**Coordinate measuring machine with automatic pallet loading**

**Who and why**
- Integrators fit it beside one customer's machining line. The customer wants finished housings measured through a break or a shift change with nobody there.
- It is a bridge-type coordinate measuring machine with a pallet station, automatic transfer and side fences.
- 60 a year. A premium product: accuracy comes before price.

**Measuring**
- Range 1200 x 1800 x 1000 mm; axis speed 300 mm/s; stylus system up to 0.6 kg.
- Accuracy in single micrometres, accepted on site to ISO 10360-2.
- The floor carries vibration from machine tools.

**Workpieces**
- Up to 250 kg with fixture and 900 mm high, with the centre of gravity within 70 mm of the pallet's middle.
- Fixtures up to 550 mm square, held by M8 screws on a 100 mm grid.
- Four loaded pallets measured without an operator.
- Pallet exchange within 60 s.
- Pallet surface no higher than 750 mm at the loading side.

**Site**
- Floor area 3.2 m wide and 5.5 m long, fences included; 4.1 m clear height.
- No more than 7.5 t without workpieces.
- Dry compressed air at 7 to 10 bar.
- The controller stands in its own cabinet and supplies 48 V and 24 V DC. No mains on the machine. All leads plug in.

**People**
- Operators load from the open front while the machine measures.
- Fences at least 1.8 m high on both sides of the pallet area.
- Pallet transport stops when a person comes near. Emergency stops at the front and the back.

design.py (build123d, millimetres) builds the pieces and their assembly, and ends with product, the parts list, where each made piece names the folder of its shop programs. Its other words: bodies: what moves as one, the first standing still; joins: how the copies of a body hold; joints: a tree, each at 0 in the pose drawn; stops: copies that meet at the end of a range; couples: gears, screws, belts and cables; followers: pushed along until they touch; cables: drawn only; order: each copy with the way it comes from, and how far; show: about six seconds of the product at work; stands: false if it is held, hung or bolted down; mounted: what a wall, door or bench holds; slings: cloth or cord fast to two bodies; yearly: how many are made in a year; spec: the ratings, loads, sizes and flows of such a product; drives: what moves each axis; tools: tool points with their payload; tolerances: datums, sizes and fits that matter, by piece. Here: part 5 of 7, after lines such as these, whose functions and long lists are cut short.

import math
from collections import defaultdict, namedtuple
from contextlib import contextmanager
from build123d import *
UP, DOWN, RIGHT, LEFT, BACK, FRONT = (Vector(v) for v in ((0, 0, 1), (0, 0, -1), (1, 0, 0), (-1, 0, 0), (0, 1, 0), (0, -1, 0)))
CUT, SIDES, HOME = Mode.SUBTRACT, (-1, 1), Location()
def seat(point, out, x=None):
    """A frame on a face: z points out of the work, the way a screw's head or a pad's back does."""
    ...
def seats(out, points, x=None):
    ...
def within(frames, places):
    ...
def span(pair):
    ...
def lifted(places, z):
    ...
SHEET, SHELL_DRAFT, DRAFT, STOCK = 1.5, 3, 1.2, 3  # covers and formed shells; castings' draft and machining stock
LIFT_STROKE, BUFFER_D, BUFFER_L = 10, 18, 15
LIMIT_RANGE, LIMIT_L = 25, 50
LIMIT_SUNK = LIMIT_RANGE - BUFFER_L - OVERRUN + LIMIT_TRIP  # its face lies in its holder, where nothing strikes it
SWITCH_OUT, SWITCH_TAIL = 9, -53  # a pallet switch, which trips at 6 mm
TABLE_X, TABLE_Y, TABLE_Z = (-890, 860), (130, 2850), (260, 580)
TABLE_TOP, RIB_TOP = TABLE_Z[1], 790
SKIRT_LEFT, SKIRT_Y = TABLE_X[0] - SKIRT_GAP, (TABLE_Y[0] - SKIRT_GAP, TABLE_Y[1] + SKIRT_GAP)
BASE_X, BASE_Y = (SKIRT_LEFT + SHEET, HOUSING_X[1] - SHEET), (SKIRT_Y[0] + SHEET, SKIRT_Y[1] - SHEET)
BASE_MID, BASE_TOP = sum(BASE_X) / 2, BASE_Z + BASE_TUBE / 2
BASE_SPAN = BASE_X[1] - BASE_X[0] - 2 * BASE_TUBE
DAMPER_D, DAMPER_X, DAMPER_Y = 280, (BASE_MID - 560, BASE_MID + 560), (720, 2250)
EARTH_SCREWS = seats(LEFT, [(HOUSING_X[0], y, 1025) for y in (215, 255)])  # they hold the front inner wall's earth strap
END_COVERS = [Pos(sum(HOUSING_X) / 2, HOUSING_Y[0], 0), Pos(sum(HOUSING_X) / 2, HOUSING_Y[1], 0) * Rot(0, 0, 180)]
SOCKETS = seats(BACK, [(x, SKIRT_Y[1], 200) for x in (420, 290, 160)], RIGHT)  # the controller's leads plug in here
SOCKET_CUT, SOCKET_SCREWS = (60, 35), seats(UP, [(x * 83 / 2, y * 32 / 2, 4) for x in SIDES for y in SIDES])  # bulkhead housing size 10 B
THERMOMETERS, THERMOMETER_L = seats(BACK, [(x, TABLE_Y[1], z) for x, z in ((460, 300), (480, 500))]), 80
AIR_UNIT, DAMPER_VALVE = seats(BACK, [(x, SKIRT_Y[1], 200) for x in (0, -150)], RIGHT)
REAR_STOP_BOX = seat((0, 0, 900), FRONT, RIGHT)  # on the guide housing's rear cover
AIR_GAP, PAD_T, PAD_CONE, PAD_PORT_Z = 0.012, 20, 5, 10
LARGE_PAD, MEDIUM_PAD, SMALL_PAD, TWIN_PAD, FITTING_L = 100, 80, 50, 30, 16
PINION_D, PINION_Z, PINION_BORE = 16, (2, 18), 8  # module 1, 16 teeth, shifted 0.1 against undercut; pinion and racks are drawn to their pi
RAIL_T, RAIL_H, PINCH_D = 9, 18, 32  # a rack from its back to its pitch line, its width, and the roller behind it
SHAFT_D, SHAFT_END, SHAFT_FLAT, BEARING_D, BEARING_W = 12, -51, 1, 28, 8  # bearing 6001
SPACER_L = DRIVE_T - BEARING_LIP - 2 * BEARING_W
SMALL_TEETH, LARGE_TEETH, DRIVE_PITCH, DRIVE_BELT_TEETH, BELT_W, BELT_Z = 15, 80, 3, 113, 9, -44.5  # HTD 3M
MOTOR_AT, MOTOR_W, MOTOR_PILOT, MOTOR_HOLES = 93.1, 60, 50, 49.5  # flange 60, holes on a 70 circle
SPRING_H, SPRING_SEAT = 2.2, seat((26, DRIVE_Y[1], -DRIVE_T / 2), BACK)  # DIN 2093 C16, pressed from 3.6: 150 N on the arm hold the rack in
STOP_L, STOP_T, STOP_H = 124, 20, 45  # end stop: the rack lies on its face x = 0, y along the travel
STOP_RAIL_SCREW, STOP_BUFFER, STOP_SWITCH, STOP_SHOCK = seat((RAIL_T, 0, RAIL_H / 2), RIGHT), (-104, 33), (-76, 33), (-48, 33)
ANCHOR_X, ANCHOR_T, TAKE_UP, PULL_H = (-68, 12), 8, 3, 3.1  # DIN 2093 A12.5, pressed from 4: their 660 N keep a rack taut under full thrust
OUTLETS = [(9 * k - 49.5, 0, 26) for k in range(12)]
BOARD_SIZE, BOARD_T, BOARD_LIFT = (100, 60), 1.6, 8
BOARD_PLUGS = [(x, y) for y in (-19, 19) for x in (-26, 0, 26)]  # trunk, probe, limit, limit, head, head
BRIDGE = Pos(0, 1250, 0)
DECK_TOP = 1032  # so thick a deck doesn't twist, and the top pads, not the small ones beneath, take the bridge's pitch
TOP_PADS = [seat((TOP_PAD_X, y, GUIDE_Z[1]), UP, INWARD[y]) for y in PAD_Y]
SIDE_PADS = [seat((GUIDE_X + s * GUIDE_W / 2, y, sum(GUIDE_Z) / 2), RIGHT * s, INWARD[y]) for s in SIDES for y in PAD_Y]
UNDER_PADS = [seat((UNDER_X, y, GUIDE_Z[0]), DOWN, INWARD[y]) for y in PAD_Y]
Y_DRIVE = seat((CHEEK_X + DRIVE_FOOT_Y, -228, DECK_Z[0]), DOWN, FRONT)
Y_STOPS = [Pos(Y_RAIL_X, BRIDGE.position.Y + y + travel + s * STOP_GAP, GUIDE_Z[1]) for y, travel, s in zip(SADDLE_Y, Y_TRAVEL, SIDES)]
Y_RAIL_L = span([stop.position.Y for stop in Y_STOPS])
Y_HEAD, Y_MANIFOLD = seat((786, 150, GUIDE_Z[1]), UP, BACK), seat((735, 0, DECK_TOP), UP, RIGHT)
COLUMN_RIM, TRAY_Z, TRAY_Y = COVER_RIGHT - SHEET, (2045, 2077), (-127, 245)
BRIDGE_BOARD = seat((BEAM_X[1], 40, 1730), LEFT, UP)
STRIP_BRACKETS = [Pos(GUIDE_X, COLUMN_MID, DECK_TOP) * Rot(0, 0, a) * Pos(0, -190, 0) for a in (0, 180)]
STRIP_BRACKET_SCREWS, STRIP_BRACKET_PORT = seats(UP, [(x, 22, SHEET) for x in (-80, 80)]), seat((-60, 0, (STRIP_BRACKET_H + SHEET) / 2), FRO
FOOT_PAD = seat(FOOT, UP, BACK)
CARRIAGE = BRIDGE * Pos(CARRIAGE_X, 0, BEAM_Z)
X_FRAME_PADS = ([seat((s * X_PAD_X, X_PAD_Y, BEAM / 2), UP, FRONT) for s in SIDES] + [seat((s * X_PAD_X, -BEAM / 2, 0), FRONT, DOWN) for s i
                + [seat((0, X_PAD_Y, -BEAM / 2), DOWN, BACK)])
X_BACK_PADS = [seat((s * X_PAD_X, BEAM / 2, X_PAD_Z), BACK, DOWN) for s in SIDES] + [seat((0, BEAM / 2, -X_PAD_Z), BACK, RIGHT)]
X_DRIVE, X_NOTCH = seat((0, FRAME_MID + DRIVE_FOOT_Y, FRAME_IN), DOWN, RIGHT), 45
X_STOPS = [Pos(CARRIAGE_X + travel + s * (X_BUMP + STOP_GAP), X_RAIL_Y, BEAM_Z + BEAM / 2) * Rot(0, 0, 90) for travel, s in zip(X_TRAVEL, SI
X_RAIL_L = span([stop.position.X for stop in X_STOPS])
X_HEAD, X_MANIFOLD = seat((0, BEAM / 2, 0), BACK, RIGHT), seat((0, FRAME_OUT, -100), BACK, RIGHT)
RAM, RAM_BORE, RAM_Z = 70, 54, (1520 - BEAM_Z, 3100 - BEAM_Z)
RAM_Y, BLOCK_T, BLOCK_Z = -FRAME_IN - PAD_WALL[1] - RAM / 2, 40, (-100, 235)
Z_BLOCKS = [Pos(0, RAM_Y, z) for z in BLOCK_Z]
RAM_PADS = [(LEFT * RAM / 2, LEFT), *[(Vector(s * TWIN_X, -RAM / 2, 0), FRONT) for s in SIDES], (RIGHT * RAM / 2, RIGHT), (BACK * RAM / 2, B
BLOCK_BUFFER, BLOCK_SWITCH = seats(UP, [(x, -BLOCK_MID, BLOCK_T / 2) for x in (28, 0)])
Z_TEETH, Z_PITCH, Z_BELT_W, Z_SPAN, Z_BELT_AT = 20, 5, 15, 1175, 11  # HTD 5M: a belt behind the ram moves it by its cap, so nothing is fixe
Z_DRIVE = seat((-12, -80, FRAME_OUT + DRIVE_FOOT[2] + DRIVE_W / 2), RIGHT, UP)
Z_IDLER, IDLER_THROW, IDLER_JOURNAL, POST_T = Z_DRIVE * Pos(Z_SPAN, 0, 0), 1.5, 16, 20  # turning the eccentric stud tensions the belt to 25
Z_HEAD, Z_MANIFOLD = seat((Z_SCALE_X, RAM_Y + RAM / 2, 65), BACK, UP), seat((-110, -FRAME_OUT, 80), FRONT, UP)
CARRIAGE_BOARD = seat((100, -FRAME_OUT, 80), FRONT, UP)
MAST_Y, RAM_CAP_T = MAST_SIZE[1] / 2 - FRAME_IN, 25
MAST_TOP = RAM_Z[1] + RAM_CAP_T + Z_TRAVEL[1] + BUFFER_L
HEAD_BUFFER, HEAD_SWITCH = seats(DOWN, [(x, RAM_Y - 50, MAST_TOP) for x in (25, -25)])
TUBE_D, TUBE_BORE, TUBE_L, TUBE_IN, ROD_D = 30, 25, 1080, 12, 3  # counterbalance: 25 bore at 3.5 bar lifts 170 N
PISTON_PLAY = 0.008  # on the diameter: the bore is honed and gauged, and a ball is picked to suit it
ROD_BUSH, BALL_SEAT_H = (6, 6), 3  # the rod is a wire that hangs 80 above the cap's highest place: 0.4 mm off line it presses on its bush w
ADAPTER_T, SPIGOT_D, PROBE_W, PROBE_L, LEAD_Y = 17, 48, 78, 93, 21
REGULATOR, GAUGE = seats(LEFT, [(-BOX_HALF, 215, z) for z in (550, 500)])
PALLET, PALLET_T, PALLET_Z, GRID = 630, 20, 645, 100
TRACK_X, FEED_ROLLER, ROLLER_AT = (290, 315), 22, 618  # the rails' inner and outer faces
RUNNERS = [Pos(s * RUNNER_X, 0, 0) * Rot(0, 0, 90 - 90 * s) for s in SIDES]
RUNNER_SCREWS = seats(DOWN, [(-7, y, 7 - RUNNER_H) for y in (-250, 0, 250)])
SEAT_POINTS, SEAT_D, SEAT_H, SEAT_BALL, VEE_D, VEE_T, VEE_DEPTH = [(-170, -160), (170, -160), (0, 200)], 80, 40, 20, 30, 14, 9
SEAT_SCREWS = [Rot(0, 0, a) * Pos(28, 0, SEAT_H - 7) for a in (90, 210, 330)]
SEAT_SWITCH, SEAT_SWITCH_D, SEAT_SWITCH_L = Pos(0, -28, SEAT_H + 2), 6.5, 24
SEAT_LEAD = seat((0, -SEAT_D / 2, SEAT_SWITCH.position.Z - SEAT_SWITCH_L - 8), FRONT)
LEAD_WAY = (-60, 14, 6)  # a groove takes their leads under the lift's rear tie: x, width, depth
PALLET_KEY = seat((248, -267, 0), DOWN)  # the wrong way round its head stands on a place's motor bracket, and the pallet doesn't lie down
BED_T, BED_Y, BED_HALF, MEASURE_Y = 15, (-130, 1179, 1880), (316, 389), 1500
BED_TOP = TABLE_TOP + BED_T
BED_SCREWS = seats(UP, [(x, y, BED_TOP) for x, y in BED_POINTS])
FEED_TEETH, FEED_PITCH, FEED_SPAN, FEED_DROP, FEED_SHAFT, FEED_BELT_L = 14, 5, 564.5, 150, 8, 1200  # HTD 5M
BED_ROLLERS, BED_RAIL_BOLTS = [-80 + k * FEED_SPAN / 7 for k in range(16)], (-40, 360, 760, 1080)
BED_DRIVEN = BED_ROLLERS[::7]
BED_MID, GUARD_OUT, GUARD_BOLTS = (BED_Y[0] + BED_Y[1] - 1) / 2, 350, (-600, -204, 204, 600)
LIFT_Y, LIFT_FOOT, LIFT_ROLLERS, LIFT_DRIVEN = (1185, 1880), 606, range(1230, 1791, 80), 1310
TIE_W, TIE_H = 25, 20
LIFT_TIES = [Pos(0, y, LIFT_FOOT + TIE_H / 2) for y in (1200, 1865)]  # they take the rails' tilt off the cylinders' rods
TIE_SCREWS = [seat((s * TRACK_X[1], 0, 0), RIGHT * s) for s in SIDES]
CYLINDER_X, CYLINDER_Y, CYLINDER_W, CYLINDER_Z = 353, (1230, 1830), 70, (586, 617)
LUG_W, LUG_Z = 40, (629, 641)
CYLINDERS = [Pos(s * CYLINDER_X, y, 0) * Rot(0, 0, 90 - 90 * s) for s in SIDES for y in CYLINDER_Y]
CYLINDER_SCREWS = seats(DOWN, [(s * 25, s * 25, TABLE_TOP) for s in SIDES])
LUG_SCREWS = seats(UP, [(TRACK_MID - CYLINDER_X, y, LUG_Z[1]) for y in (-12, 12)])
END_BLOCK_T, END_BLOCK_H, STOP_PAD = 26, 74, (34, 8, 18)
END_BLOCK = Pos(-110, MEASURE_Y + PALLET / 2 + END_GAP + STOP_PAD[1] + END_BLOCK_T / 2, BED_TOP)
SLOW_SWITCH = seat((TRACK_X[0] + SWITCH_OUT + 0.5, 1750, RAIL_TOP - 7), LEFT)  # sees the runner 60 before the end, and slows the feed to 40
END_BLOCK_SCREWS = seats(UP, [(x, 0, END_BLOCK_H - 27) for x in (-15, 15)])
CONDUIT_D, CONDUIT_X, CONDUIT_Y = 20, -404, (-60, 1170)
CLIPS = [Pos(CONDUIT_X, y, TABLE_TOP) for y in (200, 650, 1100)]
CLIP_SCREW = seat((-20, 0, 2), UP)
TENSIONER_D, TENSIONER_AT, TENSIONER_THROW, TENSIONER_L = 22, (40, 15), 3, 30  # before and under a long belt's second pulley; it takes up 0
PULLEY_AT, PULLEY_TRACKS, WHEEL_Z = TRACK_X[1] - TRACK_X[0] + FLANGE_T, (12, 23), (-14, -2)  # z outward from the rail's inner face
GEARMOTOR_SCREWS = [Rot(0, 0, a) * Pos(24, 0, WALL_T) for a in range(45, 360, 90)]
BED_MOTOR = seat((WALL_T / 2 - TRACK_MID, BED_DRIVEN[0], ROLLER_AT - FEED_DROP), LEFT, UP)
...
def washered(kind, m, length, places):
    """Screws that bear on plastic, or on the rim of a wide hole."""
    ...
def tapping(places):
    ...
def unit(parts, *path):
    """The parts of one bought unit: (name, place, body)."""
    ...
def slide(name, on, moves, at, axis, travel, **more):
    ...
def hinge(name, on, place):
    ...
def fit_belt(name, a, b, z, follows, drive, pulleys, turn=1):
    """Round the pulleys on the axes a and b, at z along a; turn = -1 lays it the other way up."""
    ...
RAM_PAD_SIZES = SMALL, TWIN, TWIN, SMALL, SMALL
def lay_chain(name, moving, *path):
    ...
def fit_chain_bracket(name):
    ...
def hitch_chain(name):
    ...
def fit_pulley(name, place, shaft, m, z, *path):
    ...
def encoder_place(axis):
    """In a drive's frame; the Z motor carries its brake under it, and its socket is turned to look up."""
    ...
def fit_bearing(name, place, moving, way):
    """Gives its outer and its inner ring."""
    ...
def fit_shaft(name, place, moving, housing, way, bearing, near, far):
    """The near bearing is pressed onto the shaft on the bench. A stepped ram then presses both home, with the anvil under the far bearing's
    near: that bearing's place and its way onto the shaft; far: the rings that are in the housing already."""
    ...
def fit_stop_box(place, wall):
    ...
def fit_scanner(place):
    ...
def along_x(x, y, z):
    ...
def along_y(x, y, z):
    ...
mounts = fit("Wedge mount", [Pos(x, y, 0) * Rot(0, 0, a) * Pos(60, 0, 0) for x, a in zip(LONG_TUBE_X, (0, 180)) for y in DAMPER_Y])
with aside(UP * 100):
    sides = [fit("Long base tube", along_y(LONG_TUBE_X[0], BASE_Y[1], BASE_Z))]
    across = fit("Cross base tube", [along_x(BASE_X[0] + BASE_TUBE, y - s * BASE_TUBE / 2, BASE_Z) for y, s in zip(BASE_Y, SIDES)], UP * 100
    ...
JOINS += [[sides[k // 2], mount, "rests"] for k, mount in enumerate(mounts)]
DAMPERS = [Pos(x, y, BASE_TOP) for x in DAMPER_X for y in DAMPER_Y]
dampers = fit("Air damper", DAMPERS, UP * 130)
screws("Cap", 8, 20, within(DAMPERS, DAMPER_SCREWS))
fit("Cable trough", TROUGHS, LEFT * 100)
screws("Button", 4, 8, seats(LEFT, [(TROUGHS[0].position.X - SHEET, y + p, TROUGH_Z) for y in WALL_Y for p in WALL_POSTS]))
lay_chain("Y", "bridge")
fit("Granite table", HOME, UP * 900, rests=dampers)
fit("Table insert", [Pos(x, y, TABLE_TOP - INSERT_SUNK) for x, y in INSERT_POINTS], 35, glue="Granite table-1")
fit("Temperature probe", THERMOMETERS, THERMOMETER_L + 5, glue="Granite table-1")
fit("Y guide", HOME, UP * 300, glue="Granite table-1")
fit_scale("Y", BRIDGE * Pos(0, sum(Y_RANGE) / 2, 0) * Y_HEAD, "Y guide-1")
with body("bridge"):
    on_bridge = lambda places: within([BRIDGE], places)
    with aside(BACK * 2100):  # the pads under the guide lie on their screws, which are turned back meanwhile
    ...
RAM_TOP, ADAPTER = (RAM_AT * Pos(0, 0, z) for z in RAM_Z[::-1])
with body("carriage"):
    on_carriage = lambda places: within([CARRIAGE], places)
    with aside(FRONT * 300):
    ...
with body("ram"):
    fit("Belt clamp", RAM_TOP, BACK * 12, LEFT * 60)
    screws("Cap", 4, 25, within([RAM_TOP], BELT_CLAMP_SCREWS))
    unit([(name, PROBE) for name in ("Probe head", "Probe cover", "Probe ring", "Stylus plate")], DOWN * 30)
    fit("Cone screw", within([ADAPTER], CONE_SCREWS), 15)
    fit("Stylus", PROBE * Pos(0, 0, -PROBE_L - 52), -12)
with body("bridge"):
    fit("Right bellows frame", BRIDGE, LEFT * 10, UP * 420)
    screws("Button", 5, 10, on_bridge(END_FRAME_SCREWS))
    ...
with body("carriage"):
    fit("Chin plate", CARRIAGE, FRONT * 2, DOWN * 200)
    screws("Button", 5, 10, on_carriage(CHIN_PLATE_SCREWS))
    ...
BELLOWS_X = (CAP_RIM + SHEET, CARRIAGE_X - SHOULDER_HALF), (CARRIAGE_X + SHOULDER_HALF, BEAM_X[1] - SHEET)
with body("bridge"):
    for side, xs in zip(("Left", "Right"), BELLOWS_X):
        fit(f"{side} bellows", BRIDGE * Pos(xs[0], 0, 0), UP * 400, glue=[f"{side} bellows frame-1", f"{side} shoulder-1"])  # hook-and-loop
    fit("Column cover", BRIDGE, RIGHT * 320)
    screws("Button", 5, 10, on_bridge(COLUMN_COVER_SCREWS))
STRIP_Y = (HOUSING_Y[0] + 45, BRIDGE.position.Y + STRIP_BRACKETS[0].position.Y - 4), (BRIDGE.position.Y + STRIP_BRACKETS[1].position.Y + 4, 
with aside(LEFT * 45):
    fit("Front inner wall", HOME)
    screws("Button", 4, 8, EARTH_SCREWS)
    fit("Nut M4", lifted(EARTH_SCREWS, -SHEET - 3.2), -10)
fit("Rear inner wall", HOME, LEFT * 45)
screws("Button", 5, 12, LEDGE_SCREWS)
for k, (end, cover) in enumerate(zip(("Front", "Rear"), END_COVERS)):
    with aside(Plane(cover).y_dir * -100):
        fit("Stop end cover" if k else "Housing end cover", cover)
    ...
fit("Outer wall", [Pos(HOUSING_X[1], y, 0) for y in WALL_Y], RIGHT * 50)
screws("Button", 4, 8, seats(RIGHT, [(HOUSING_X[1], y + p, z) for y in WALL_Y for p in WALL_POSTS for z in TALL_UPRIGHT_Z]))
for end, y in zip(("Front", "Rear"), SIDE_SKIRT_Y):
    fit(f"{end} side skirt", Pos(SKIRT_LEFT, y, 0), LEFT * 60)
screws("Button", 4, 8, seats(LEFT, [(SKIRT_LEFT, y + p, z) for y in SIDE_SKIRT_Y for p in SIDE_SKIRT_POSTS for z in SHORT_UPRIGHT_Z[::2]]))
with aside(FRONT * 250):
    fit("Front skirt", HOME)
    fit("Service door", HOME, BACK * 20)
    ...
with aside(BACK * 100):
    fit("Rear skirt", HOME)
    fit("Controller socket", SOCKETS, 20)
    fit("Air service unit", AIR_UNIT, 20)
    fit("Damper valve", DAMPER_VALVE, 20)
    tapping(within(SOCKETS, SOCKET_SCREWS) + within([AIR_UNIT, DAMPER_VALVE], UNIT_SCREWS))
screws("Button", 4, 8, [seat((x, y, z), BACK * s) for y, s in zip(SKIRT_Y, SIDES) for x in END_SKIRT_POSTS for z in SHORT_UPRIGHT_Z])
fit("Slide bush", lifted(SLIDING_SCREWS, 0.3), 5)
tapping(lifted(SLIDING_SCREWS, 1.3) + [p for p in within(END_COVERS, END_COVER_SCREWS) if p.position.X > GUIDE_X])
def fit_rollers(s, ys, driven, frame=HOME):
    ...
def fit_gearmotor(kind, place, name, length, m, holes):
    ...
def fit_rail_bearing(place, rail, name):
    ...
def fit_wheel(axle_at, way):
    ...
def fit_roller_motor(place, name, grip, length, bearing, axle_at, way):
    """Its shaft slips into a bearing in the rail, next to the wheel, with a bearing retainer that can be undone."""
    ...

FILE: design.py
def fit_catch(name, pallet_at):
    """A spring holds the bolt up in the pallet; the solenoid draws it only while the rollers run."""
    at = pallet_at * CATCH
    with aside(UP * 80):
        fit("Catch block", at)
        unit([("Catch solenoid", at * BOLT_AT), ("Catch bolt", at * BOLT_AT, name)], DOWN * 80)
        fit("Set screw M6x10", at * BOLT_SET_SCREW, 20)
        fit("Pallet switch", at * CATCH_SWITCH, 60)
        fit("Nut M8x1", at * CATCH_SWITCH * Pos(0, 0, CATCH_H - CATCH_SWITCH.position.Z), 30)
    screws("Cap", 6, 50, within([at], CATCH_SCREWS))
    slide(name, MOVING[-1], name, (at * BOLT_AT).position, UP, (-BOLT_STROKE, 0))
    CATCHES[name] = at


def fit_driven_rollers(name, rail, ys):
    """In a left rail that lies on the bench. Gives each roller's wheel and pulley."""
    found = []
    for k, y in enumerate(ys):
        roller, at = f"{name} {k + 1}", axle(-1, y)
        far = fit_bearing("Roller bearing", at * Pos(0, 0, span(TRACK_X)) * Rot(180, 0, 0), roller, -8)
        fit_shaft("Feed shaft", at, roller, rail, -60, "Roller bearing", (at, FEED_SHAFT_Z[1] + 5), far)
        with body(roller):
            wheel = fit_wheel(at, -24)
            found.append((roller, at, wheel, fit_pulley("Feed pulley", at * Pos(0, 0, PULLEY_AT), FEED_SHAFT, 3, 3.2, 32)))
        hinge(roller, MOVING[-1], at)
    return found


def fit_feed_drive(name, motor, rollers):
    """The gearmotor turns the first roller, and belts pass that on; a long belt is laid on slack, and its tensioner goes in after it."""
    fit_gearmotor("Feed", motor, name, 25, 6, GEARMOTOR_SCREWS)
    at = rollers[0][1] * Pos(-FEED_DROP, 0, 0)
    with body(name):
        wheels = [(name, at, None, fit_pulley("Feed pulley", at * Pos(0, 0, PULLEY_AT), FEED_SHAFT, 3, 3.2, 32))] + rollers
    for k, (a, b) in enumerate(zip(wheels, wheels[1:])):
        follower, driver = (b, a) if k else (a, b)
        fit_belt("Long feed belt" if k else "Short feed belt", a[1], b[1], PULLEY_AT + PULLEY_TRACKS[k % 2], follower[0], driver[0], [follower[3], driver[3]],
                 -1 if b[1].position.Y < a[1].position.Y - 1 else 1)
    places = tensioners([roller[1].position.Y for roller in rollers])
    fit("Belt tensioner", places, TENSIONER_L + 5)
    screws("Cap", 5, 30, within(places, [TENSIONER_SCREW]))


with aside(UP * 100):
    fit("Front bed plate", HOME)
    fit("Motor hanger", HOME, DOWN * 20)
    screws("Cap", 6, 20, HANGER_SCREWS)
    for side, s in zip(("Left", "Right"), SIDES):
        with aside(UP * 60):
            rail = fit(f"{side} bed rail", HOME)
            fit_rollers(s, BED_ROLLERS, BED_DRIVEN)
            if s < 0:
                bed_rollers = fit_driven_rollers("bed roller", rail, BED_DRIVEN)
    screws("Cap", 8, 50, rail_screws(BED_RAIL_BOLTS))
    fit_feed_drive("bed motor", BED_MOTOR, bed_rollers)
    fit("Bed guard", [Pos(0, BED_MID, 0) * Rot(0, 0, a) for a in (0, 180)], UP * 70)
    screws("Button", 4, 8, bed_guard_screws(-1) + bed_guard_screws(1))

with aside(UP * 100):
    fit("Rear bed plate", HOME)
    for place in CYLINDERS:
        unit([("Lift cylinder", place), ("Lift cylinder rod", place, "lift")], UP * 20)
    screws("Sunk", 5, 16, within(CYLINDERS, CYLINDER_SCREWS))
    with body("lift"):
        with aside(UP * 50):
            rail = fit("Left lift rail", HOME)
            driven = axle(-1, LIFT_DRIVEN)
            fit_roller_motor(LIFT_MOTOR, "lift roller", 25, 30, fit_rail_bearing(driven, rail, "lift roller"), driven, -24)
            fit("Cross tie", LIFT_TIES, UP * 30)
            fit("Right lift rail", HOME, RIGHT * 30)
            screws("Sunk", 8, 40, within(LIFT_TIES, TIE_SCREWS))
            for s in SIDES:
                fit_rollers(s, LIFT_ROLLERS, [LIFT_DRIVEN])
            fit("Pallet switch", SLOW_SWITCH, -45)
            fit("Nut M8x1", SLOW_SWITCH * Pos(0, 0, SLOW_SWITCH.position.X - TRACK_X[1] - 4), -40)
            fit("Lift lug", CYLINDERS, UP * 20)
            screws("Sunk", 6, 25, within(CYLINDERS, LUG_SCREWS))
        fit("Shoulder screw", lifted(CYLINDERS, LUG_Z[0]), 30)
    slide("lift", "frame", "lift", (0, sum(CYLINDER_Y) / 2, LUG_Z[0]), UP, (-LIFT_STROKE, 0))
    for place in SEATS:
        cup = fit("Ball cup", place, UP * 20)
        fit("Seat ball", place * Pos(0, 0, SEAT_H - 12 + SEAT_BALL / 2), UP * 20, glue=cup)
        fit("Seat switch", place * SEAT_SWITCH, 30, glue=cup)
    screws("Cap", 6, 45, within(SEATS, SEAT_SCREWS))
    with aside(UP * 30):
        fit("Stop pad", within([END_BLOCK], END_PADS), FRONT * 20, glue=fit("End block", END_BLOCK))
        fit("Pallet switch", END_BLOCK * END_SWITCH, -45)
        fit("Nut M8x1", END_BLOCK * END_SWITCH * Pos(0, 0, END_SWITCH.position.Y - END_BLOCK_T / 2 - 4), -32)
    screws("Cap", 6, 60, within([END_BLOCK], END_BLOCK_SCREWS))
screws("Sunk", 12, 30, BED_SCREWS, UP * 100)
fit("Apron", HOME, FRONT * 230)
tapping(APRON_SCREWS)
fit("Cable bush 30", APRON_PORT, 8, press="Apron-1")
with aside(UP * 40):
    fit("Conduit", seat((CONDUIT_X, CONDUIT_Y[0], TABLE_TOP + CONDUIT_D / 2 + 1), BACK))
    JOINS += [[clip, "Conduit-1", "clamp"] for clip in fit("Conduit clip", CLIPS, BACK * 1000)]
    fit("Conduit bush", [seat((CONDUIT_X, y, TABLE_TOP + CONDUIT_D / 2 + 1), BACK * s) for y, s in zip(CONDUIT_Y, SIDES)], 12, press="Conduit-1")
screws("Button", 5, 12, within(CLIPS, [CLIP_SCREW]))


# ------------------------------------------------------------------ track and car
def fit_feet(places):
    """Their lugs point under the frame."""
    middle = sum(place.position.Y for place in places) / len(places)
    for place in places:
        with aside(DOWN * 35):
            fit("Levelling foot", place * Rot(0, 0, math.copysign(90, middle - place.position.Y)))
            fit("Nut M12", place * Pos(0, 0, STAND_Z[0] - 10.8), 45)


def fit_way_end(name, end):
    """The shock absorber and the limit switch at one end of the track."""
    shock, switch = end * WAY_STOP, end * WAY_SWITCH
    with aside(out_of(shock) * WAY_STOP_L):
        _, rod = unit([("Way stop", shock), ("Way stop rod", shock, name)])
        fit("Stop collar", end * STOP_COLLAR, 40)
    slide(name, "frame", name, shock.position, -out_of(shock), (0, WAY_STOP_STROKE))
    FOLLOWERS.append({"joint": name, "between": [rod, "Car bumper-1"], "toward": -1})
    with aside(UP * 30):
        fit("Switch holder", end)
        fit("Limit switch", switch, 40)
        fit("Nut M8x1", switch * Pos(0, 0, HOLDER_X[1] - WAY_SWITCH.position.X), 30)
    screws("Cap", 5, 30, within([end], HOLDER_SCREWS))


with aside(UP * 300):
    fit("Front track beam", along_x(0, BEAM_Y[0], TRACK_Z))
    fit("Track tie", [along_y(TRACK_AT + x, sum(BEAM_Y) / 2, TRACK_Z) for x in TRACK_TIES], UP * 100)
    fit("Rear track beam", along_x(0, BEAM_Y[1], TRACK_Z), BACK * 100)
    screws("Sunk", 12, 100, [seat((TRACK_AT + x, y + s * PROFILE / 2, TRACK_Z), BACK * s) for y, s in zip(BEAM_Y, SIDES) for x in TRACK_TIES])
    track_legs = [Pos(TRACK_AT + x, y, 0) for x in TRACK_LEGS for y in BEAM_Y]
    fit("Track leg", track_legs, DOWN * 30)
    screws("Sunk", 12, 100, lifted(track_legs, TRACK_TOP))
    fit_feet(track_legs)
    anchors = [Pos(TRACK_AT + x, y - s * PROFILE / 2, 0) * Rot(0, 0, 90 - 90 * s) for y, s in zip(BEAM_Y, SIDES) for x in ANCHORS_X]
    fit("Floor bracket", anchors, DOWN * 260)
    screws("Cap", 8, 16, within(anchors, [seat((0, -4, TRACK_Z), FRONT)]))
    fit("Junction box", STATION_SOCKET, 30)
    screws("Cap", 6, 12, within([STATION_SOCKET], JUNCTION_SCREWS))
    fit("Controller socket", STATION_SOCKET * Pos(0, 0, JUNCTION[2]), 20)
    tapping(within([STATION_SOCKET], lifted(SOCKET_SCREWS, JUNCTION[2])))
    fit_scanner(SCANNERS[1])
    fit("Car trough", HOME, FRONT * 30, UP * 280)
    screws("Button", 5, 12, CAR_TROUGH_SCREWS)
    lay_chain("Car", "car")
    fit("Rack", Pos(RACK_AT, PITCH_LINE_Y, 0), UP * 70)
    screws("Cap", 6, 20, within([Pos(RACK_AT, PITCH_LINE_Y, 0)], RACK_SCREWS))
    for k, y in enumerate(BEAM_Y):
        unit([("Profile rail", Pos(TRACK_AT, y, TRACK_TOP))] + [("Rail block", p, "car") for p in CAR_BLOCKS[2 * k:2 * k + 2]], UP * 40)
        screws("Cap", 5, 20, within([Pos(TRACK_AT, y, TRACK_TOP)], WAY_SCREWS[::3]))
    for k, end in enumerate(WAY_ENDS):
        fit_way_end(f"way stop {k + 1}", end)
with body("car"):
    with aside(UP * 100):
        fit("Car floor", HOME)
        for side, s in zip(("Left", "Right"), SIDES):
            fit(f"{side} car wall", HOME, UP * 50)
        screws("Cap", 8, 35, CAR_WALL_SCREWS)
        fit("Car tie", [along_x(0, y, PURLIN_TOP - CAR_TIE / 2) for y in CAR_TIE_Y], UP * 60)
        fit("Car bumper", HOME, DOWN * 20)
        fit_chain_bracket("Car")
        screws("Cap", 8, 35, CAR_TIE_SCREWS + BUMPER_SCREWS)
        fit_gearmotor("Shuttle", CAR_MOTOR, "pinion", 25, 6, CAR_MOTOR_SCREWS)
        with body("pinion"):
            fit("Pinion", CAR_MOTOR, 40)
            fit("Set screw M6x6", CAR_MOTOR * seat((8 - SHAFT_FLAT + 6, 0, CAR_MOTOR.position.Z - RACK_Z[1] - 7), RIGHT), 12)
        for side, s in zip(("Left", "Right"), SIDES):
            with aside(UP * 60):
                rail = fit(f"{side} car rail", HOME)
                fit_rollers(s, CAR_ROLLERS, CAR_DRIVEN)
                if s < 0:
                    car_rollers = fit_driven_rollers("car roller", rail, CAR_DRIVEN)
        screws("Cap", 8, 50, rail_screws(CAR_RAIL_BOLTS))
        fit_feed_drive("feed motor", FEED_MOTOR, car_rollers)
        fit_catch("car catch", Pos(0, CAR_PALLET_Y, 0))
        fit("Car guard", HOME, LEFT * 70)
        screws("Button", 4, 8, guard_screws(CAR_GUARD_BOLTS, -1))
    screws("Cap", 5, 20, within(CAR_BLOCKS, CAR_BLOCK_SCREWS))
    hitch_chain("Car")

# ------------------------------------------------------------------ station
LONG_BAR, CROSS_BAR = 2 * STAND_LEG_X - PROFILE, 2 * STAND_LEG_Y - PROFILE
with aside(FRONT * 300):
    for stand in STANDS:
        with aside(DOWN * 100):
            for s, bar in zip(SIDES, ("Front bar", "Rear bar")):
                with aside(BACK * 100 * s):
                    fit(bar, [stand * seat((0, s * STAND_LEG_Y, z), RIGHT, DOWN) for z in LONG_BAR_Z])
                    fit("Stand leg", [stand * Pos(x * STAND_LEG_X, s * STAND_LEG_Y, 0) for x in SIDES], UP * 400)
                    screws("Sunk", 12, 100, [stand * seat((x * (STAND_LEG_X + PROFILE / 2), s * STAND_LEG_Y, z), RIGHT * x) for x in SIDES for z in LONG_BAR_Z])
                if s < 0:
                    fit("Cross bar", [stand * along_y(x * STAND_LEG_X, 0, CROSS_BAR_Z) for x in SIDES], BACK * 100)
            screws("Sunk", 12, 100, [stand * seat((x * STAND_LEG_X, y * (STAND_LEG_Y + PROFILE / 2), CROSS_BAR_Z), BACK * y) for x in SIDES for y in SIDES])
            fit("Joist", [stand * along_y(x * STAND_LEG_X, 0, STAND_Z[1] + PROFILE / 2) for x in SIDES], UP * 50)
            screws("Sunk", 12, 100, lifted(within([stand], STAND_LEGS), STAND_Z[1] + PROFILE))
            fit_feet(within([stand], STAND_LEGS))
            fit("Stand panel", stand, FRONT * 20)
            washered("Button", 6, 16, within([stand], STAND_PANEL_SCREWS))
            if stand is STANDS[1]:
                fit_scanner(SCANNERS[0])
        if stand is STANDS[0]:
            for end, y in zip(("Front", "Rear"), PURLIN_Y):
                fit(f"{end} purlin", along_x(0, y, PURLIN_TOP - PROFILE / 2), UP * 100)
    screws("Cap", 8, 100, seats(DOWN, [(x, y, STAND_Z[1]) for x in JOIST_X for y in PURLIN_Y]))
    for k, x in enumerate(PLACE_X):
        place, driven = Pos(x, 0, 0), Pos(x, 0, 0) * axle(-1, PLACE_ROLLERS[-1])
        fit_catch(f"catch {k + 1}", Pos(x, PLACE_Y, 0))
        with aside(UP * 80):
            bearing = fit_rail_bearing(driven, fit("Left place rail", place), f"place {k + 1}")
            tie = fit("Cross tie", place * STOP_TIE, UP * 30)
            fit("Right place rail", place, RIGHT * 30)
            screws("Sunk", 8, 40, within([place * STOP_TIE], TIE_SCREWS))
            fit("Stop pad", [place * STOP_TIE * Pos(s * (TRACK_X[0] - STOP_PAD[0] / 2 - 1), TIE_W / 2, 0) for s in SIDES], UP * 30, glue=tie)
            for s in SIDES:
                fit_rollers(s, PLACE_ROLLERS, PLACE_ROLLERS[-1:], place)
        screws("Cap", 8, 70, within([place], rail_screws(PURLIN_Y)))
        with aside(RIGHT * 12, UP * 80):
            fit("Motor bracket", place)
            fit_roller_motor(place * PLACE_MOTOR, f"place {k + 1}", BRACKET_T, 8, bearing, driven, 32)
        screws("Cap", 6, 12, within([place], BRACKET_SCREWS))
        with aside(UP * 240):
            fit("Ledge", place)
            with aside(FRONT * 60):
                fit("Stop fascia" if k == 2 else "Fascia", place)
                fit("Call button", within([place], BUTTONS), 45)
                fit("Button nut", within([place], lifted(BUTTONS, -PANEL_T - 5)), -35)
                if k == 2:
                    fit_stop_box(place * STOP_BOX, PANEL_T)
            tapping(within([place], FASCIA_SCREWS))
        screws("Button", 5, 10, within([place], guard_screws([LEDGE_BOLT_Y], -1) + guard_screws([LEDGE_BOLT_Y], 1)))
    for x, s in zip(ROW_X, SIDES):
        fit("Side panel", Pos(x + (s - 1) * PANEL_T / 2, 0, 0), RIGHT * 20 * s)
        washered("Button", 5, 12, seats(RIGHT * s, [(x + s * PANEL_T, y, ROLLER_AT) for y in SIDE_PANEL_BOLTS]))


def fit_pallet(place):
    with aside(UP * 60):
        pallet = fit("Pallet", place)
        fit("Pallet vee", within([place], vee_places()), -20, glue=pallet)
        fit("Runner", within([place], RUNNERS), -20)
        screws("Cap", 6, 20, within([place], within(RUNNERS, RUNNER_SCREWS)))
        screws("Cap", 10, 16, place * PALLET_KEY)


with body("pallet"):
    fit_pallet(Pos(0, CAR_PALLET_Y, PALLET_Z))
for k, x in enumerate(PLACE_X):
    with body(f"pallet {k + 1}"):
        fit_pallet(Pos(x, PLACE_Y, PALLET_Z))
    slide(f"pallet {k + 1}", "frame", f"pallet {k + 1}", (x, PLACE_Y, PALLET_Z), UP, (0, 100), loose=True)

# ------------------------------------------------------------------ fence
# The right row is anchored with the car pushed onto its stop collar, and a 2 mm feeler between the car's wall and the clamps' screws.
for x, inward in zip(FENCE_X, (0, 180)):
    for k, y in enumerate(FENCE_Y):
        at = Pos(x, y, 0)
        with aside(RIGHT * math.copysign(150, x)):
            foot = fit("Post foot", at * Rot(0, 0, inward))
            post = fit("Fence post", at, UP * 50, weld=foot)
            fit("Gusset", at * Rot(0, 0, inward) * seat((POST / 2, GUSSET_T / 2, FOOT_T), FRONT, RIGHT), UP * 100, weld=[foot, post])
            fit("Post cap", at * Pos(0, 0, POST_H), 20, press=post)
            clamps = within([at], (clamp_places(-1) if k else []) + (clamp_places(1) if k < 2 else []))
            fit("Pane clamp", clamps, LEFT * 30)
            screws("Button", 5, 12, within(clamps, CLAMP_SCREWS))
    for k, name in enumerate(("Front pane", "Rear pane")):
        fit(name, Pos(x, FENCE_Y[k], 0), UP * 2000)
screws("Button", 5, 20, within(AT["Pane clamp"], [CLAMP_PIN]))


# ================================================================== cables and hoses
CABLES = []
LEAD, HOSE = "black rubber", "#3f8fd0 plastic"


def way(name, frame, *points):
    return [(name, (frame * Pos(Vector(p))).position) for p in points]


def cable(d, finish, points):
    """Straight runs through the points; the corners are bent at a radius of three diameters and more."""
    runs = [b[1] - a[1] for a, b in zip(points, points[1:])]
    room = [run.length / (2 if 0 < k < len(runs) - 1 else 1.05) for k, run in enumerate(runs)]
    through = [(*points[0], runs[0])]
    for k, (name, corner) in enumerate(points[1:-1]):
        back = min(3.5 * d, room[k] * 0.98, room[k + 1] * 0.98)
        through += [(name, corner - runs[k].normalized() * back, runs[k]), (name, corner + runs[k + 1].normalized() * back, runs[k + 1])]
    through.append((*points[-1], runs[-1]))
    CABLES.append({"d": d, "finish": finish, "through": [[name, xyz(p), xyz(heading.normalized())] for name, p, heading in through]})


def on(place, *point):
    return (place * Pos(*point)).position


def outlet(manifold, k):
    return on(manifold, *OUTLETS[k])


def inlet(pad, d):
    return on(pad * Pos(0, 0, AIR_GAP) * pad_port(d), 0, 0, FITTING_L)


def plug(board, k):
    return on(board, *BOARD_PLUGS[k], BOARD_LIFT + BOARD_T + 7)


def motor_plug(drive_at, axis):
    return on(drive_at * encoder_place(axis), -34, 0, 12)


def steps(start, *moves):
    """Points from start; each move sets coordinates, such as {"z": 900}."""
    points = [Vector(start)]
    for move in moves:
        points.append(Vector(*(move.get(key, value) for key, value in zip("xyz", points[-1]))))
    return points


X, Y, Z = (lambda value, key=key: {key: value} for key in "xyz")
fixed, bridged, carried = (lambda *points, at=at, name=name: way(name, at, *points) for name, at in (("frame", HOME), ("bridge", BRIDGE), ("carriage", CARRIAGE)))
to = lambda point: dict(zip("xyz", point))


def onward(points, name, frame, *moves):
    return points + way(name, frame, *steps(points[-1][1] - frame.position, *moves)[1:])


def in_chain(points, c, moving):
    """From a lane before the chain's fixed end, round its bend, to its moving end."""
    still, lane = points[-1][0], on(c.at.inverse(), *points[-1][1]).Y
    bend = [(bend_at(c) + c.r * math.sin(a), lane, -c.r - c.r * math.cos(a)) for a in (k * math.pi / 6 for k in range(7))]
    return points + way(still, c.at, *bend) + way(moving, c.at, (0, lane, 0))


def lower_run(c):
    return c.at.position.Z - 2 * c.r


def limit_tail(switch):
    return on(switch, 0, 0, -LIMIT_SUNK - LIMIT_L)


def stop_switch(stop, s):
    return stop * seat((STOP_SWITCH[0], s * STOP_T / 2, STOP_SWITCH[1]), BACK * s)


# pad hoses: through the saddle's deck, round the crossbeam and round the ram
for k, (pad, d, hole) in enumerate([(p, MEDIUM_PAD, 662) for p in SIDE_PADS[:2]] + [(p, LARGE_PAD, 725) for p in TOP_PADS] + [(p, MEDIUM_PAD, 838) for p in SIDE_PADS[2:]]
                                   + [(p, SMALL_PAD, 833) for p in UNDER_PADS]):
    end, y = inlet(pad, d), 70 + (5 if k % 2 else -5)
    across = [X(end.X)] if d == SMALL_PAD else []
    cable(4, HOSE, bridged(*steps(outlet(Y_MANIFOLD, k), Z(DECK_TOP + 43 + 3 * k), {"x": hole, "y": y}, Z(end.Z), *across, to(end))))
OVER_BRACKET, UNDER_BEAM = -101, [Y(138), {"y": 108, "z": -110}]  # they pass above the X chain's bracket, and dip under the crossbeam
for s, ports in zip(SIDES, ((3, 2, 1), (8, 9, 10))):
    top, front, back = (inlet(p, MEDIUM_PAD) for p in (X_FRAME_PADS[s > 0], X_FRAME_PADS[2 + (s > 0)], X_BACK_PADS[s > 0]))
    cable(4, HOSE, carried(*steps(outlet(X_MANIFOLD, ports[0]), Y(197), {"x": s * 112, "z": OVER_BRACKET}, *UNDER_BEAM, Y(-45), {"x": s * 45, "y": -75}, Y(-109), Z(top.Z), X(top.X), to(top))))
    cable(4, HOSE, carried(*steps(outlet(X_MANIFOLD, ports[1]), Y(191), {"x": s * 101, "z": OVER_BRACKET}, *UNDER_BEAM, {"x": front.X, "y": front.Y}, to(front))))
    cable(4, HOSE, carried(*steps(outlet(X_MANIFOLD, ports[2]), Y(185), {"x": back.X, "z": OVER_BRACKET}, Y(back.Y), to(back))))
end = inlet(X_FRAME_PADS[4], MEDIUM_PAD)
cable(4, HOSE, carried(*steps(outlet(X_MANIFOLD, 4), Y(203), {"x": -84, "z": end.Z}, Y(70), X(0), to(end))))
end = inlet(X_BACK_PADS[2], MEDIUM_PAD)
cable(4, HOSE, carried(*steps(outlet(X_MANIFOLD, 7), Y(203), {"x": 84, "z": OVER_BRACKET + 4.5}, Y(end.Y), Z(end.Z), to(end))))
for block_at, inward, ports in zip(Z_BLOCKS, (UP, DOWN), ((1, 2, 3, 4, 0), (10, 9, 8, 7, 11))):
    for (at, side), (_, d), k, detour in zip(RAM_PADS, RAM_PAD_SIZES, ports, ([], [], [], [Y(-254), X(45)], [Y(-195), X(-70)])):
        end = inlet(block_at * seat(at, side, inward), d)
        cable(4, HOSE, carried(*steps(outlet(Z_MANIFOLD, k), *detour, Y(end.Y), *[X(end.X)] * (side != RIGHT), to(end))))


# from the rear sockets, through the chain in the guide housing, up the column, through the chain on the tray
MOTORS, FEEDS, SIGNALS = SOCKETS


def from_socket(socket, k, row, lane):
    return on(socket, 5 * k - 20, 5 * (k % 2) - 2.5, 0), Y(row), X(lane)


def to_bridge(start, k):
    """Six lanes; it ends beside the saddle."""
    points = fixed(*steps(start, Y(2842 - 9 * k), X((885, 894, 903, 914, 925, 936)[k]), Z(lower_run(CHAINS["Y"]))))
    return onward(in_chain(points, CHAINS["Y"], "bridge"), "bridge", BRIDGE, Y(345))

def into_column(start, k):
    """Five of them pass the strip bracket's bush side by side."""
    port = on(STRIP_BRACKETS[1] * STRIP_BRACKET_PORT * Rot(0, 0, 72 * k), 8.3, 0, 0)
    return onward(to_bridge(start, k), "bridge", BRIDGE, Z(port.Z), X(port.X), Y(216 - 16 * k))


def to_carriage(points, lane):
    points = onward(points, "bridge", BRIDGE, Z(TRAY_Z[0] + 40), {"x": 600, "y": lane, "z": lower_run(CHAINS["X"])})
    return in_chain(points, CHAINS["X"], "carriage")


def up_column(socket, k):
    return onward(into_column(on(socket, 12 * (k % 3) - 12, -10, 0), k), "bridge", BRIDGE, X(700))


end = motor_plug(Y_DRIVE, "Y")
cable(8, LEAD, onward(to_bridge(on(MOTORS, -12, -10, 0), 0), "bridge", BRIDGE, Z(820), Y(-150), {"x": end.X, "z": end.Z}, to(end)))
end = motor_plug(X_DRIVE, "X")
cable(7, LEAD, onward(to_carriage(up_column(MOTORS, 1), 204), "carriage", CARRIAGE, X(152), Z(-15), X(-90), Z(end.Z), Y(end.Y), to(end)))
end = motor_plug(Z_DRIVE, "Z")
cable(7, LEAD, onward(to_carriage(up_column(MOTORS, 2), 194), "carriage", CARRIAGE, X(152), Z(270), Y(end.Y), X(end.X), to(end)))
end = plug(CARRIAGE_BOARD, 0)
cable(9, LEAD, onward(to_carriage(up_column(SIGNALS, 3), 183), "carriage", CARRIAGE, X(152), Z(162), Y(-112), Z(end.Z + 45), Y(-215), {"x": end.X, "z": end.Z}, to(end)))
end = plug(BRIDGE_BOARD, 0)
cable(7, LEAD, onward(up_column(SIGNALS, 4), "bridge", BRIDGE, Z(end.Z), Y(end.Y), to(end)))

# air: to the Y manifold, and on to the foot, the X and Z manifolds and the counterbalance; 6 mm hoses end in plug-in reducers
end = on(Y_MANIFOLD, 0, 10, 10)
cable(8, HOSE, onward(into_column(on(AIR_UNIT, 0, 0, 0), 5), "bridge", BRIDGE, {"x": 780, "y": 100, "z": end.Z}, {"x": end.X, "y": 45}, to(end)))
end = inlet(FOOT_PAD, LARGE_PAD)
cable(4, HOSE, bridged(*steps(outlet(Y_MANIFOLD, 8), Z(1110), {"x": 675, "y": 135}, Z(TRAY_Z[0] + 30), {"x": 600, "y": 150, "z": TRAY_Z[0] + 5}, X(-680),
                              {"x": -750, "y": 190, "z": TRAY_Z[0] + 30}, Z(1980), {"y": 42, "z": 880}, {"x": end.X, "z": 835}, Z(end.Z), to(end))))
end = outlet(X_MANIFOLD, 5)
cable(6, HOSE, onward(to_carriage(bridged(*steps(outlet(Y_MANIFOLD, 9), Z(1125), {"x": 718, "y": 140})), 171), "carriage", CARRIAGE,
                      X(150), Z(-35), {"x": 60, "y": 212}, X(end.X), Z(end.Z), to(end)))
end = outlet(Z_MANIFOLD, 5)
cable(6, HOSE, carried(*steps(outlet(X_MANIFOLD, 6), Y(225), X(-152), Z(158), Y(-112), Z(125), Y(-215), {"x": end.X, "z": end.Z}, to(end))))
end = on(REGULATOR, 0, 0, -30)
cable(4, HOSE, carried(*steps(outlet(Z_MANIFOLD, 6), Y(-230), Z(280), Y(-100), {"x": -60, "y": 0}, Y(end.Y), {"x": end.X, "z": 460}, Z(end.Z - 17.5))))
end = on(REGULATOR, 0, 0, -SHEET - 45)
cable(4, HOSE, carried(*steps(end, X(0), Y(-20), Z(800), {"x": -85, "y": -110}, Z(540), Y(RAM_Y))) + way("ram", RAM_TOP, (-85, 0, 18), on(RAM_CAP_PORT, 0, 0, FITTING_L)))
cable(4, HOSE, carried(*steps(on(GAUGE, 0, 0, -16), X(-50), Z(end.Z - 11), X(end.X))))

# and through the damper valve to the four air springs; it vents them while a pallet crosses, so the granite then stands on their rests
spring = lambda k, side: DAMPERS[k].position + side * DAMPER_D / 2 + UP * 35
end = spring(3, BACK)
cable(6, HOSE, fixed(*steps(on(AIR_UNIT, 0, 9, 0), Y(2850), X(DAMPER_VALVE.position.X), Y(SKIRT_Y[1]))))
cable(6, HOSE, fixed(*steps(on(DAMPER_VALVE, -9, 0, 0), Y(2600), {"x": 200, "y": 2500, "z": end.Z}, X(end.X), to(end))))
for a, b, side in ((3, 2, FRONT), (3, 1, LEFT), (1, 0, FRONT)):
    cable(6, HOSE, fixed(spring(a, side), spring(b, -side)))

# probe, read heads and limit switches
cable(3, LEAD, carried(*steps(plug(CARRIAGE_BOARD, 1), Y(-200), Z(290), {"x": 70, "y": -110}, Z(800), X(110), Z(560), Y(RAM_Y + LEAD_Y)))
      + way("ram", RAM_TOP, *steps((110, LEAD_Y, RAM_CAP_T + 11), X(0), Z(-TUBE_L - 100), {"y": 0, "z": -TUBE_L - 300}, Z(-span(RAM_Z) - 12))))
end = plug(BRIDGE_BOARD, 4)
cable(4, LEAD, bridged(*steps(on(Y_HEAD, -20, 0, 12), Y(100), {"x": 730, "y": 88}, Y(70), Z(1200), {"x": 680, "y": end.Y}, Z(end.Z), to(end))))
end = plug(CARRIAGE_BOARD, 4)
cable(4, LEAD, carried(*steps(on(X_HEAD, 20, 0, 12), X(45), {"x": 70, "z": -20}, X(160), Z(174), Y(-190), {"x": end.X, "z": end.Z + 40}, {"y": -190, "z": end.Z}, to(end))))
end = plug(CARRIAGE_BOARD, 5)
cable(4, LEAD, carried(*steps(on(Z_HEAD, 20, 0, 17), Z(105), X(62), Y(-185), {"x": end.X, "y": -205, "z": end.Z}, to(end))))
for k, switch, moves in ((2, Z_BLOCKS[1] * BLOCK_SWITCH, [Z(175)]),
                         (3, HEAD_SWITCH, [Z(MAST_TOP + 70), X(85), Z(MAST_TOP - 60), {"x": 62, "y": -94}, Z(300), {"x": 95, "y": -145}, Z(175)])):
    end = plug(CARRIAGE_BOARD, k)
    cable(3, LEAD, carried(*steps(limit_tail(switch), *moves, {"x": end.X, "y": -225}, Z(end.Z), to(end))))
for k, (stop, s) in enumerate(zip(X_STOPS, SIDES)):
    end = plug(BRIDGE_BOARD, 2 + k)
    moves = [X(-898), Y(212), Z(TRAY_Z[0] + 20), {"x": -800, "y": 230, "z": TRAY_Z[0] + 4}, X(600), {"x": 670, "y": 200, "z": TRAY_Z[0] + 30}] if s < 0 else [X(770), Y(132), Z(2150), X(728)]
    cable(3, LEAD, bridged(*steps(limit_tail(stop_switch(stop, s)), *moves, Z(end.Z), {"x": 715, "y": end.Y}, to(end))))
for k, (stop, s) in enumerate(zip(Y_STOPS, SIDES)):
    end = limit_tail(stop_switch(stop, -s))
    cable(3, LEAD, fixed(*steps(*from_socket(SIGNALS, k, 2780 - 6 * k, 864), Y(end.Y + 30 * s), Z(end.Z), X(end.X), to(end))))
end = on(END_COVERS[1] * REAR_STOP_BOX, 0, 0, 0)
cable(5, LEAD, fixed(*steps(*from_socket(SIGNALS, 2, 2766, end.X), Y(2895), Z(end.Z), to(end))))
cable(3, "#8fae2c plastic", fixed(*steps(on(EARTH_SCREWS[0], 0, 0, -3) + FRONT * 4, Y(105), Z(BASE_TOP))))
for k, place in enumerate(THERMOMETERS):
    end = on(SIGNALS, 5 - 10 * k, 10, 0)
    cable(3, LEAD, fixed(*steps(on(place, 0, 0, 12), Y(TABLE_Y[1] + 28), Z(TABLE_Z[0] - 15 - 8 * k), Y(TABLE_Y[1] - 8), Z(end.Z), X(end.X), to(end))))

# feed on the table
under_table = lambda k, *moves: steps(*from_socket(FEEDS, k, 2755 - 8 * k, -302 + 5 * k), Y(20 - 6 * k), *moves)
through_conduit = lambda x, z: [Z(APRON_PORT.position.Z + z), Y(APRON_PORT.position.Y + x), X(CONDUIT_X + x), Y(CONDUIT_Y[0] - 40), Z(TABLE_TOP + 11 + z), Y(CONDUIT_Y[1] + 25)]
end = on(BED_MOTOR, 0, 0, -160)
cable(7, LEAD, fixed(*under_table(0, X(-90), Y(end.Y), Z(end.Z), to(end))))
end = on(LIFT_MOTOR, 0, 0, -70)
cable(4, LEAD, fixed(*under_table(1, Z(400), Y(40), *through_conduit(-4, 3), {"x": -444, "y": 1240, "z": 615})) + way("lift", HOME, (-444, end.Y, end.Z), end))
end = on(VALVE, -21, 0, 60)
cable(3, LEAD, fixed(*under_table(2, X(end.X), Y(-10), Z(end.Z), to(end))))
behind_bed = [fixed(*under_table(3 + k, Z(400), Y(50), *through_conduit(x, z), {"x": -454 - 4 * k, "y": 1240, "z": TABLE_TOP + 2}, Y(1920 + 4 * k)))
              for k, (x, z) in enumerate(((0, -6), (4, -4), (-4, -4), (0, -2.5), (0, 1)))]
end = on(END_BLOCK * END_SWITCH, 0, 0, SWITCH_TAIL)
cable(3, LEAD, onward(behind_bed[0], "frame", HOME, X(end.X), Z(end.Z), to(end)))
end = on(SLOW_SWITCH, 0, 0, SWITCH_TAIL)
cable(3, LEAD, onward(onward(behind_bed[1], "frame", HOME, X(434), Y(end.Y)), "lift", HOME, Z(end.Z), to(end)))
for k, (points, place) in enumerate(zip(behind_bed[2:], SEATS)):
    end = on(place * SEAT_LEAD, 0, 0, -8)
    cable(3, LEAD, onward(points, "frame", HOME, X(LEAD_WAY[0] - 4 + 4 * k), {"y": BED_Y[2] + 12, "z": BED_TOP - 3.5}, Y(BED_Y[2] - 30), {"y": BED_Y[2] - 48, "z": BED_TOP + 2.5},
                          Y(end.Y - 45), X(end.X), {"y": end.Y - 22, "z": end.Z}, to(end)))
for k, place in enumerate((AIR_UNIT, DAMPER_VALVE)):  # the pressure switch, and the valve's coil
    cable(3, LEAD, fixed(*steps(on(FEEDS, 10 * k, -10, 0), Y(2872 - 6 * k), X(place.position.X), Y(SKIRT_Y[1]))))
cable(6, HOSE, fixed(*steps(on(AIR_UNIT, -9, 0, 0), Y(2660), X(-290), Z(212), Y(62), Z(270), X(-200), Z(VALVE.position.Z - 11))))
ports = [on(place, CYLINDER_W / 2, 0, CYLINDER_Z[0] + 15) for place in CYLINDERS]
ABOVE_HOSE = UP * 5  # the cylinders' switches lie in series on a lead that follows their hose: the feed runs only when all four rods are up
cable(4, HOSE, fixed(*steps(on(VALVE, 10, 11, 20), Z(380), Y(30), *through_conduit(4, 3)[:-1], Y(CONDUIT_Y[1] + 12), {"x": -419, "y": ports[0].Y, "z": ports[0].Z}, to(ports[0]))))
for a, b, moves in ((0, 1, [X(-479), Y(ports[1].Y - 10)]), (1, 3, [X(-414), Y(1900), X(414), Y(ports[3].Y + 10)]), (3, 2, [X(414), Y(ports[2].Y)])):
    cable(4, HOSE, fixed(*steps(ports[a] + BACK * (-10 if a == 3 else 10), *moves, X(ports[b].X))))
    cable(3, LEAD, fixed(*steps(ports[a] + BACK * (-10 if a == 3 else 10) + ABOVE_HOSE, *moves, X(ports[b].X))))
end = ports[0] + ABOVE_HOSE
cable(3, LEAD, fixed(*under_table(8, Z(400), Y(50), *through_conduit(0, 5), {"x": -414, "y": end.Y, "z": end.Z}, to(end))))


# station: from the inlet and the I/O node, through the junction box's glands and over the floor
def from_box(k):
    x, _, z = GLANDS[k].position
    return on(STATION_SOCKET, x / 6, 0, JUNCTION[2]), to(on(STATION_SOCKET, x / 6, 0, z)), X(on(STATION_SOCKET, x, 0, 0).X), Z(5 + 9 * (k // 10))


def feeder(k, z):
    return *from_box(k), Y(-1390 - 10 * k), Z(z)


def tail(catch):
    return on(catch * BOLT_AT, 0, 0, -50)


ends = on(CAR_MOTOR, 0, 0, -230), on(FEED_MOTOR, 0, 0, -160), tail(CATCHES["car catch"])
for k, (d, end, moves) in enumerate(zip((8, 8, 4), ends, ([Z(450), Y(-955), Z(562), {"x": ends[0].X, "y": ends[0].Y}], [Z(ends[1].Z), Y(ends[1].Y)], [Z(490), X(ends[2].X), Y(ends[2].Y)]))):
    points = fixed(*steps(*from_box(k), Y(-704 + 12 * k), X(0), {"x": -80, "z": lower_run(CHAINS["Car"])}))
    cable(d, LEAD, onward(in_chain(points, CHAINS["Car"], "car"), "car", HOME, X(100), *moves, to(end)))
for k, x in enumerate(PLACE_X):
    end = on(Pos(x, 0, 0) * PLACE_MOTOR, 0, 0, -70)
    cable(4, LEAD, fixed(*steps(*feeder(3 + k, 520), X(end.X + 30), Z(end.Z), Y(end.Y), to(end))))
    tails = [on(Pos(x, 0, 0) * button, 0, 0, -40) for button in BUTTONS]
    cable(4, LEAD, fixed(*steps(*feeder(7 + k, 540), X(tails[1].X + 4), Z(600), Y(-1820), Z(tails[1].Z), Y(tails[1].Y))))
    cable(3, LEAD, fixed(*steps(tails[0], Y(-1850), X(tails[1].X - 4), Y(tails[1].Y))))
    end = tail(CATCHES[f"catch {k + 1}"])
    cable(4, LEAD, fixed(*steps(*feeder(11 + k, 510), X(end.X), Z(470), Y(end.Y), to(end))))
for name, catch in CATCHES.items():  # a pallet switch shares its catch's lead
    end = tail(catch) + FRONT * 8
    cable(3, LEAD, way("car" if name == "car catch" else "frame", HOME, *steps(on(catch * CATCH_SWITCH, 0, 0, SWITCH_TAIL), Z(end.Z - 20), {"x": end.X, "y": end.Y}, to(end))))
end = on(Pos(PLACE_X[2], 0, 0) * STOP_BOX, 0, 0, 0)
cable(5, LEAD, fixed(*steps(*feeder(15, end.Z), X(end.X), to(end))))
ends = [on(place, 62, 10, 50) for place in SCANNERS]
cable(6, LEAD, fixed(*steps(*from_box(16), Y(ends[0].Y), Z(ends[0].Z), to(ends[0]))))
cable(6, LEAD, fixed(*steps(*from_box(17), Y(-420), X(ends[1].X + 50), Z(ends[1].Z), Y(ends[1].Y), to(ends[1]))))
for k, (place, moves) in enumerate(zip(WAY_ENDS, ([Y(-410)], []))):  # the shuttle's limit switches: up between the tie and the track's leg
    end = on(place * WAY_SWITCH, 0, 0, -LIMIT_L)
    cable(3, LEAD, fixed(*steps(*from_box(18 + k), *moves, X(on(place, -PROFILE / 2 - 7, 0, 0).X), Y(end.Y), Z(end.Z), to(end))))


def placed(name, piece):
    return [place * piece for place in AT[name]]


if __name__ == "__main__":
    assembly = Compound(children=[
        *placed("Left bellows", make_bellows(span(BELLOWS_X[0]))),  # Left bellows
        *placed("Right bellows", make_bellows(span(BELLOWS_X[1]))),  # Right bellows
        *placed("Front strip", make_strip(span(STRIP_Y[0]))),  # Front strip
        *placed("Rear strip", make_strip(span(STRIP_Y[1]))),  # Rear strip
        *placed("Y chain", make_chain(CHAINS["Y"])),  # Y chain
        *placed("Y chain end", make_chain_end(CHAINS["Y"])),  # Y chain end
        *placed("Y chain bracket", make_chain_bracket(CHAINS["Y"])),  # Y chain bracket
        *placed("X chain", make_chain(CHAINS["X"])),  # X chain
        *placed("X chain end", make_chain_end(CHAINS["X"])),  # X chain end
        *placed("X chain bracket", make_chain_bracket(CHAINS["X"])),  # X chain bracket
        *placed("Car chain", make_chain(CHAINS["Car"])),  # Car chain
        *placed("Car chain end", make_chain_end(CHAINS["Car"])),  # Car chain end
        *placed("Car chain bracket", make_chain_bracket(CHAINS["Car"])),  # Car chain bracket
        *placed("Wedge mount", make_wedge_mount()),  # Wedge mount
        *placed("Long base tube", make_base_tube(span(BASE_Y))),  # Long base tube
        *placed("Cross base tube", make_base_tube(BASE_SPAN)),  # Cross base tube
        *placed("Bearer", make_bearer()),  # Bearer
        *placed("Short upright", make_short_upright()),  # Short upright
        *placed("Tall upright", make_tall_upright()),  # Tall upright
        *placed("Air damper", make_damper()),  # Air damper
        *placed("Cable trough", make_trough()),  # Cable trough
        *placed("Granite table", make_table()),  # Granite table
        *placed("Table insert", make_insert()),  # Table insert
        *placed("Temperature probe", make_thermometer()),  # Temperature probe
        *placed("Y guide", make_guide()),  # Y guide
        *placed("Y scale", make_scale("Y")),  # Y scale
        *placed("Y scale holder", make_scale_holder("Y")),  # Y scale holder
        *placed("X scale", make_scale("X")),  # X scale
        *placed("X scale holder", make_scale_holder("X")),  # X scale holder
        *placed("Z scale", make_scale("Z")),  # Z scale
        *placed("Z scale holder", make_scale_holder("Z")),  # Z scale holder
        *placed("Read head", make_read_head()),  # Read head
        *placed("End stop", make_end_stop()),  # End stop
        *placed("Buffer", make_buffer(BUFFER_D, BUFFER_L)),  # Buffer
        *placed("Shock absorber", make_shock_absorber()),  # Shock absorber
        *placed("Limit switch", make_limit_switch()),  # Limit switch
        *placed("Pallet switch", make_switch()),  # Pallet switch
        *placed("Seat switch", make_seat_switch()),  # Seat switch
        *placed("Y rack", make_axis_rack(Y_RAIL_L)),  # Y rack
        *placed("X rack", make_axis_rack(X_RAIL_L)),  # X rack
        *placed("Rack anchor", make_rack_anchor()),  # Rack anchor
        *placed("Rack springs", make_disc_springs(6.2, 12.5, 0.7, PULL_H)),  # Rack springs
        *placed("Axis pinion", make_ring(PINION_BORE, PINION_D, span(PINION_Z))),  # Axis pinion
        *placed("Large pad", make_pad(LARGE_PAD)),  # Large pad
        *placed("Medium pad", make_pad(MEDIUM_PAD)),  # Medium pad
        *placed("Small pad", make_pad(SMALL_PAD)),  # Small pad
        *placed("Twin pad", make_pad(TWIN_PAD)),  # Twin pad
        *placed("Pad screw", make_pad_screw()),  # Pad screw
        *placed("Air fitting", make_fitting()),  # Air fitting
        *placed("Manifold", make_manifold()),  # Manifold
        *placed("Drive housing", make_drive_housing()),  # Drive housing
        *placed("Drive shaft", make_drive_shaft()),  # Drive shaft
        *placed("Bearing outer ring", make_ring(17.7, BEARING_D, BEARING_W)),  # Bearing outer ring
        *placed("Bearing inner ring", make_ring(SHAFT_D, 17.1, BEARING_W)),  # Bearing inner ring
        *placed("Bearing spacer", make_ring(BEARING_D - 4, BEARING_D - 0.1, SPACER_L)),  # Bearing spacer
        *placed("Large pulley", make_drive_pulley(LARGE_TEETH, SHAFT_D, 24)),  # Large pulley
        *placed("Small pulley", make_drive_pulley(SMALL_TEETH, 8, 16)),  # Small pulley
        *placed("Drive belt", make_belt((LARGE_TEETH, SMALL_TEETH), DRIVE_PITCH, MOTOR_AT)),  # Drive belt
        *placed("Back-up roller", make_cam_follower(PINCH_D, 14, 25)),  # Back-up roller

        *placed("Disc springs", make_disc_springs(8.2, 16, 0.4, SPRING_H)),  # Disc springs
        *placed("Drive foot", make_drive_foot()),  # Drive foot
        *placed("Z pulley", make_z_pulley(PINION_BORE)),  # Z pulley
        *placed("Z belt", make_belt((Z_TEETH, Z_TEETH), Z_PITCH, Z_SPAN, Z_BELT_W)),  # Z belt
        *placed("Belt clamp", make_belt_clamp()),  # Belt clamp
        *placed("Idler post", make_idler_post()),  # Idler post
        *placed("Idler stud", make_idler_stud()),  # Idler stud
        *placed("Idler pulley", make_z_pulley(IDLER_JOURNAL + 0.06)),  # Idler pulley
        *placed("Y stator", make_servo_stator("Y")),  # Y stator
        *placed("Y rotor", make_servo_rotor("Y")),  # Y rotor
        *placed("Y encoder", make_servo_encoder()),  # Y encoder
        *placed("X stator", make_servo_stator("X")),  # X stator
        *placed("X rotor", make_servo_rotor("X")),  # X rotor
        *placed("X encoder", make_servo_encoder()),  # X encoder
        *placed("Z stator", make_servo_stator("Z")),  # Z stator
        *placed("Z rotor", make_servo_rotor("Z")),  # Z rotor
        *placed("Z brake", make_servo_brake()),  # Z brake
        *placed("Z encoder", make_servo_encoder()),  # Z encoder
        *placed("Axis board", make_board()),  # Axis board
        *placed("Saddle", make_saddle()),  # Saddle
        *placed("Keeper", make_keeper()),  # Keeper
        *placed("Strip bracket", make_strip_bracket()),  # Strip bracket
        *placed("Column", make_column()),  # Column
        *placed("Crossbeam", make_crossbeam()),  # Crossbeam
        *placed("Leg", make_leg()),  # Leg
        *placed("Foot", make_foot()),  # Foot
        *placed("Carriage", make_carriage()),  # Carriage
        *placed("Back plate", make_back_plate()),  # Back plate
        *placed("Ram guide", make_ram_guide()),  # Ram guide
        *placed("Ram", make_ram()),  # Ram
        *placed("Ram cap", make_ram_cap()),  # Ram cap
        *placed("Balance tube", make_balance_tube()),  # Balance tube
        *placed("Balance rod", make_balance_rod()),  # Balance rod
        *placed("Ball piston", make_ball(TUBE_BORE - PISTON_PLAY, ROD_D)),  # Ball piston
        *placed("Ball seat", make_ball_seat()),  # Ball seat
        *placed("Rod bush", make_ring(ROD_D + 0.03, *ROD_BUSH)),  # Rod bush
        *placed("Rod hanger", make_rod_hanger()),  # Rod hanger
        *placed("Balance gauge", make_gauge()),  # Balance gauge
        *placed("Balance regulator", make_regulator()),  # Balance regulator
        *placed("Mast", make_mast()),  # Mast
        *placed("Mast head", make_mast_head()),  # Mast head
        *placed("Probe adapter", make_adapter()),  # Probe adapter
        *placed("Probe head", make_probe_head()),  # Probe head
        *placed("Probe cover", make_probe_cover()),  # Probe cover
        *placed("Probe ring", make_probe_ring()),  # Probe ring
        *placed("Stylus plate", make_stylus_plate()),  # Stylus plate
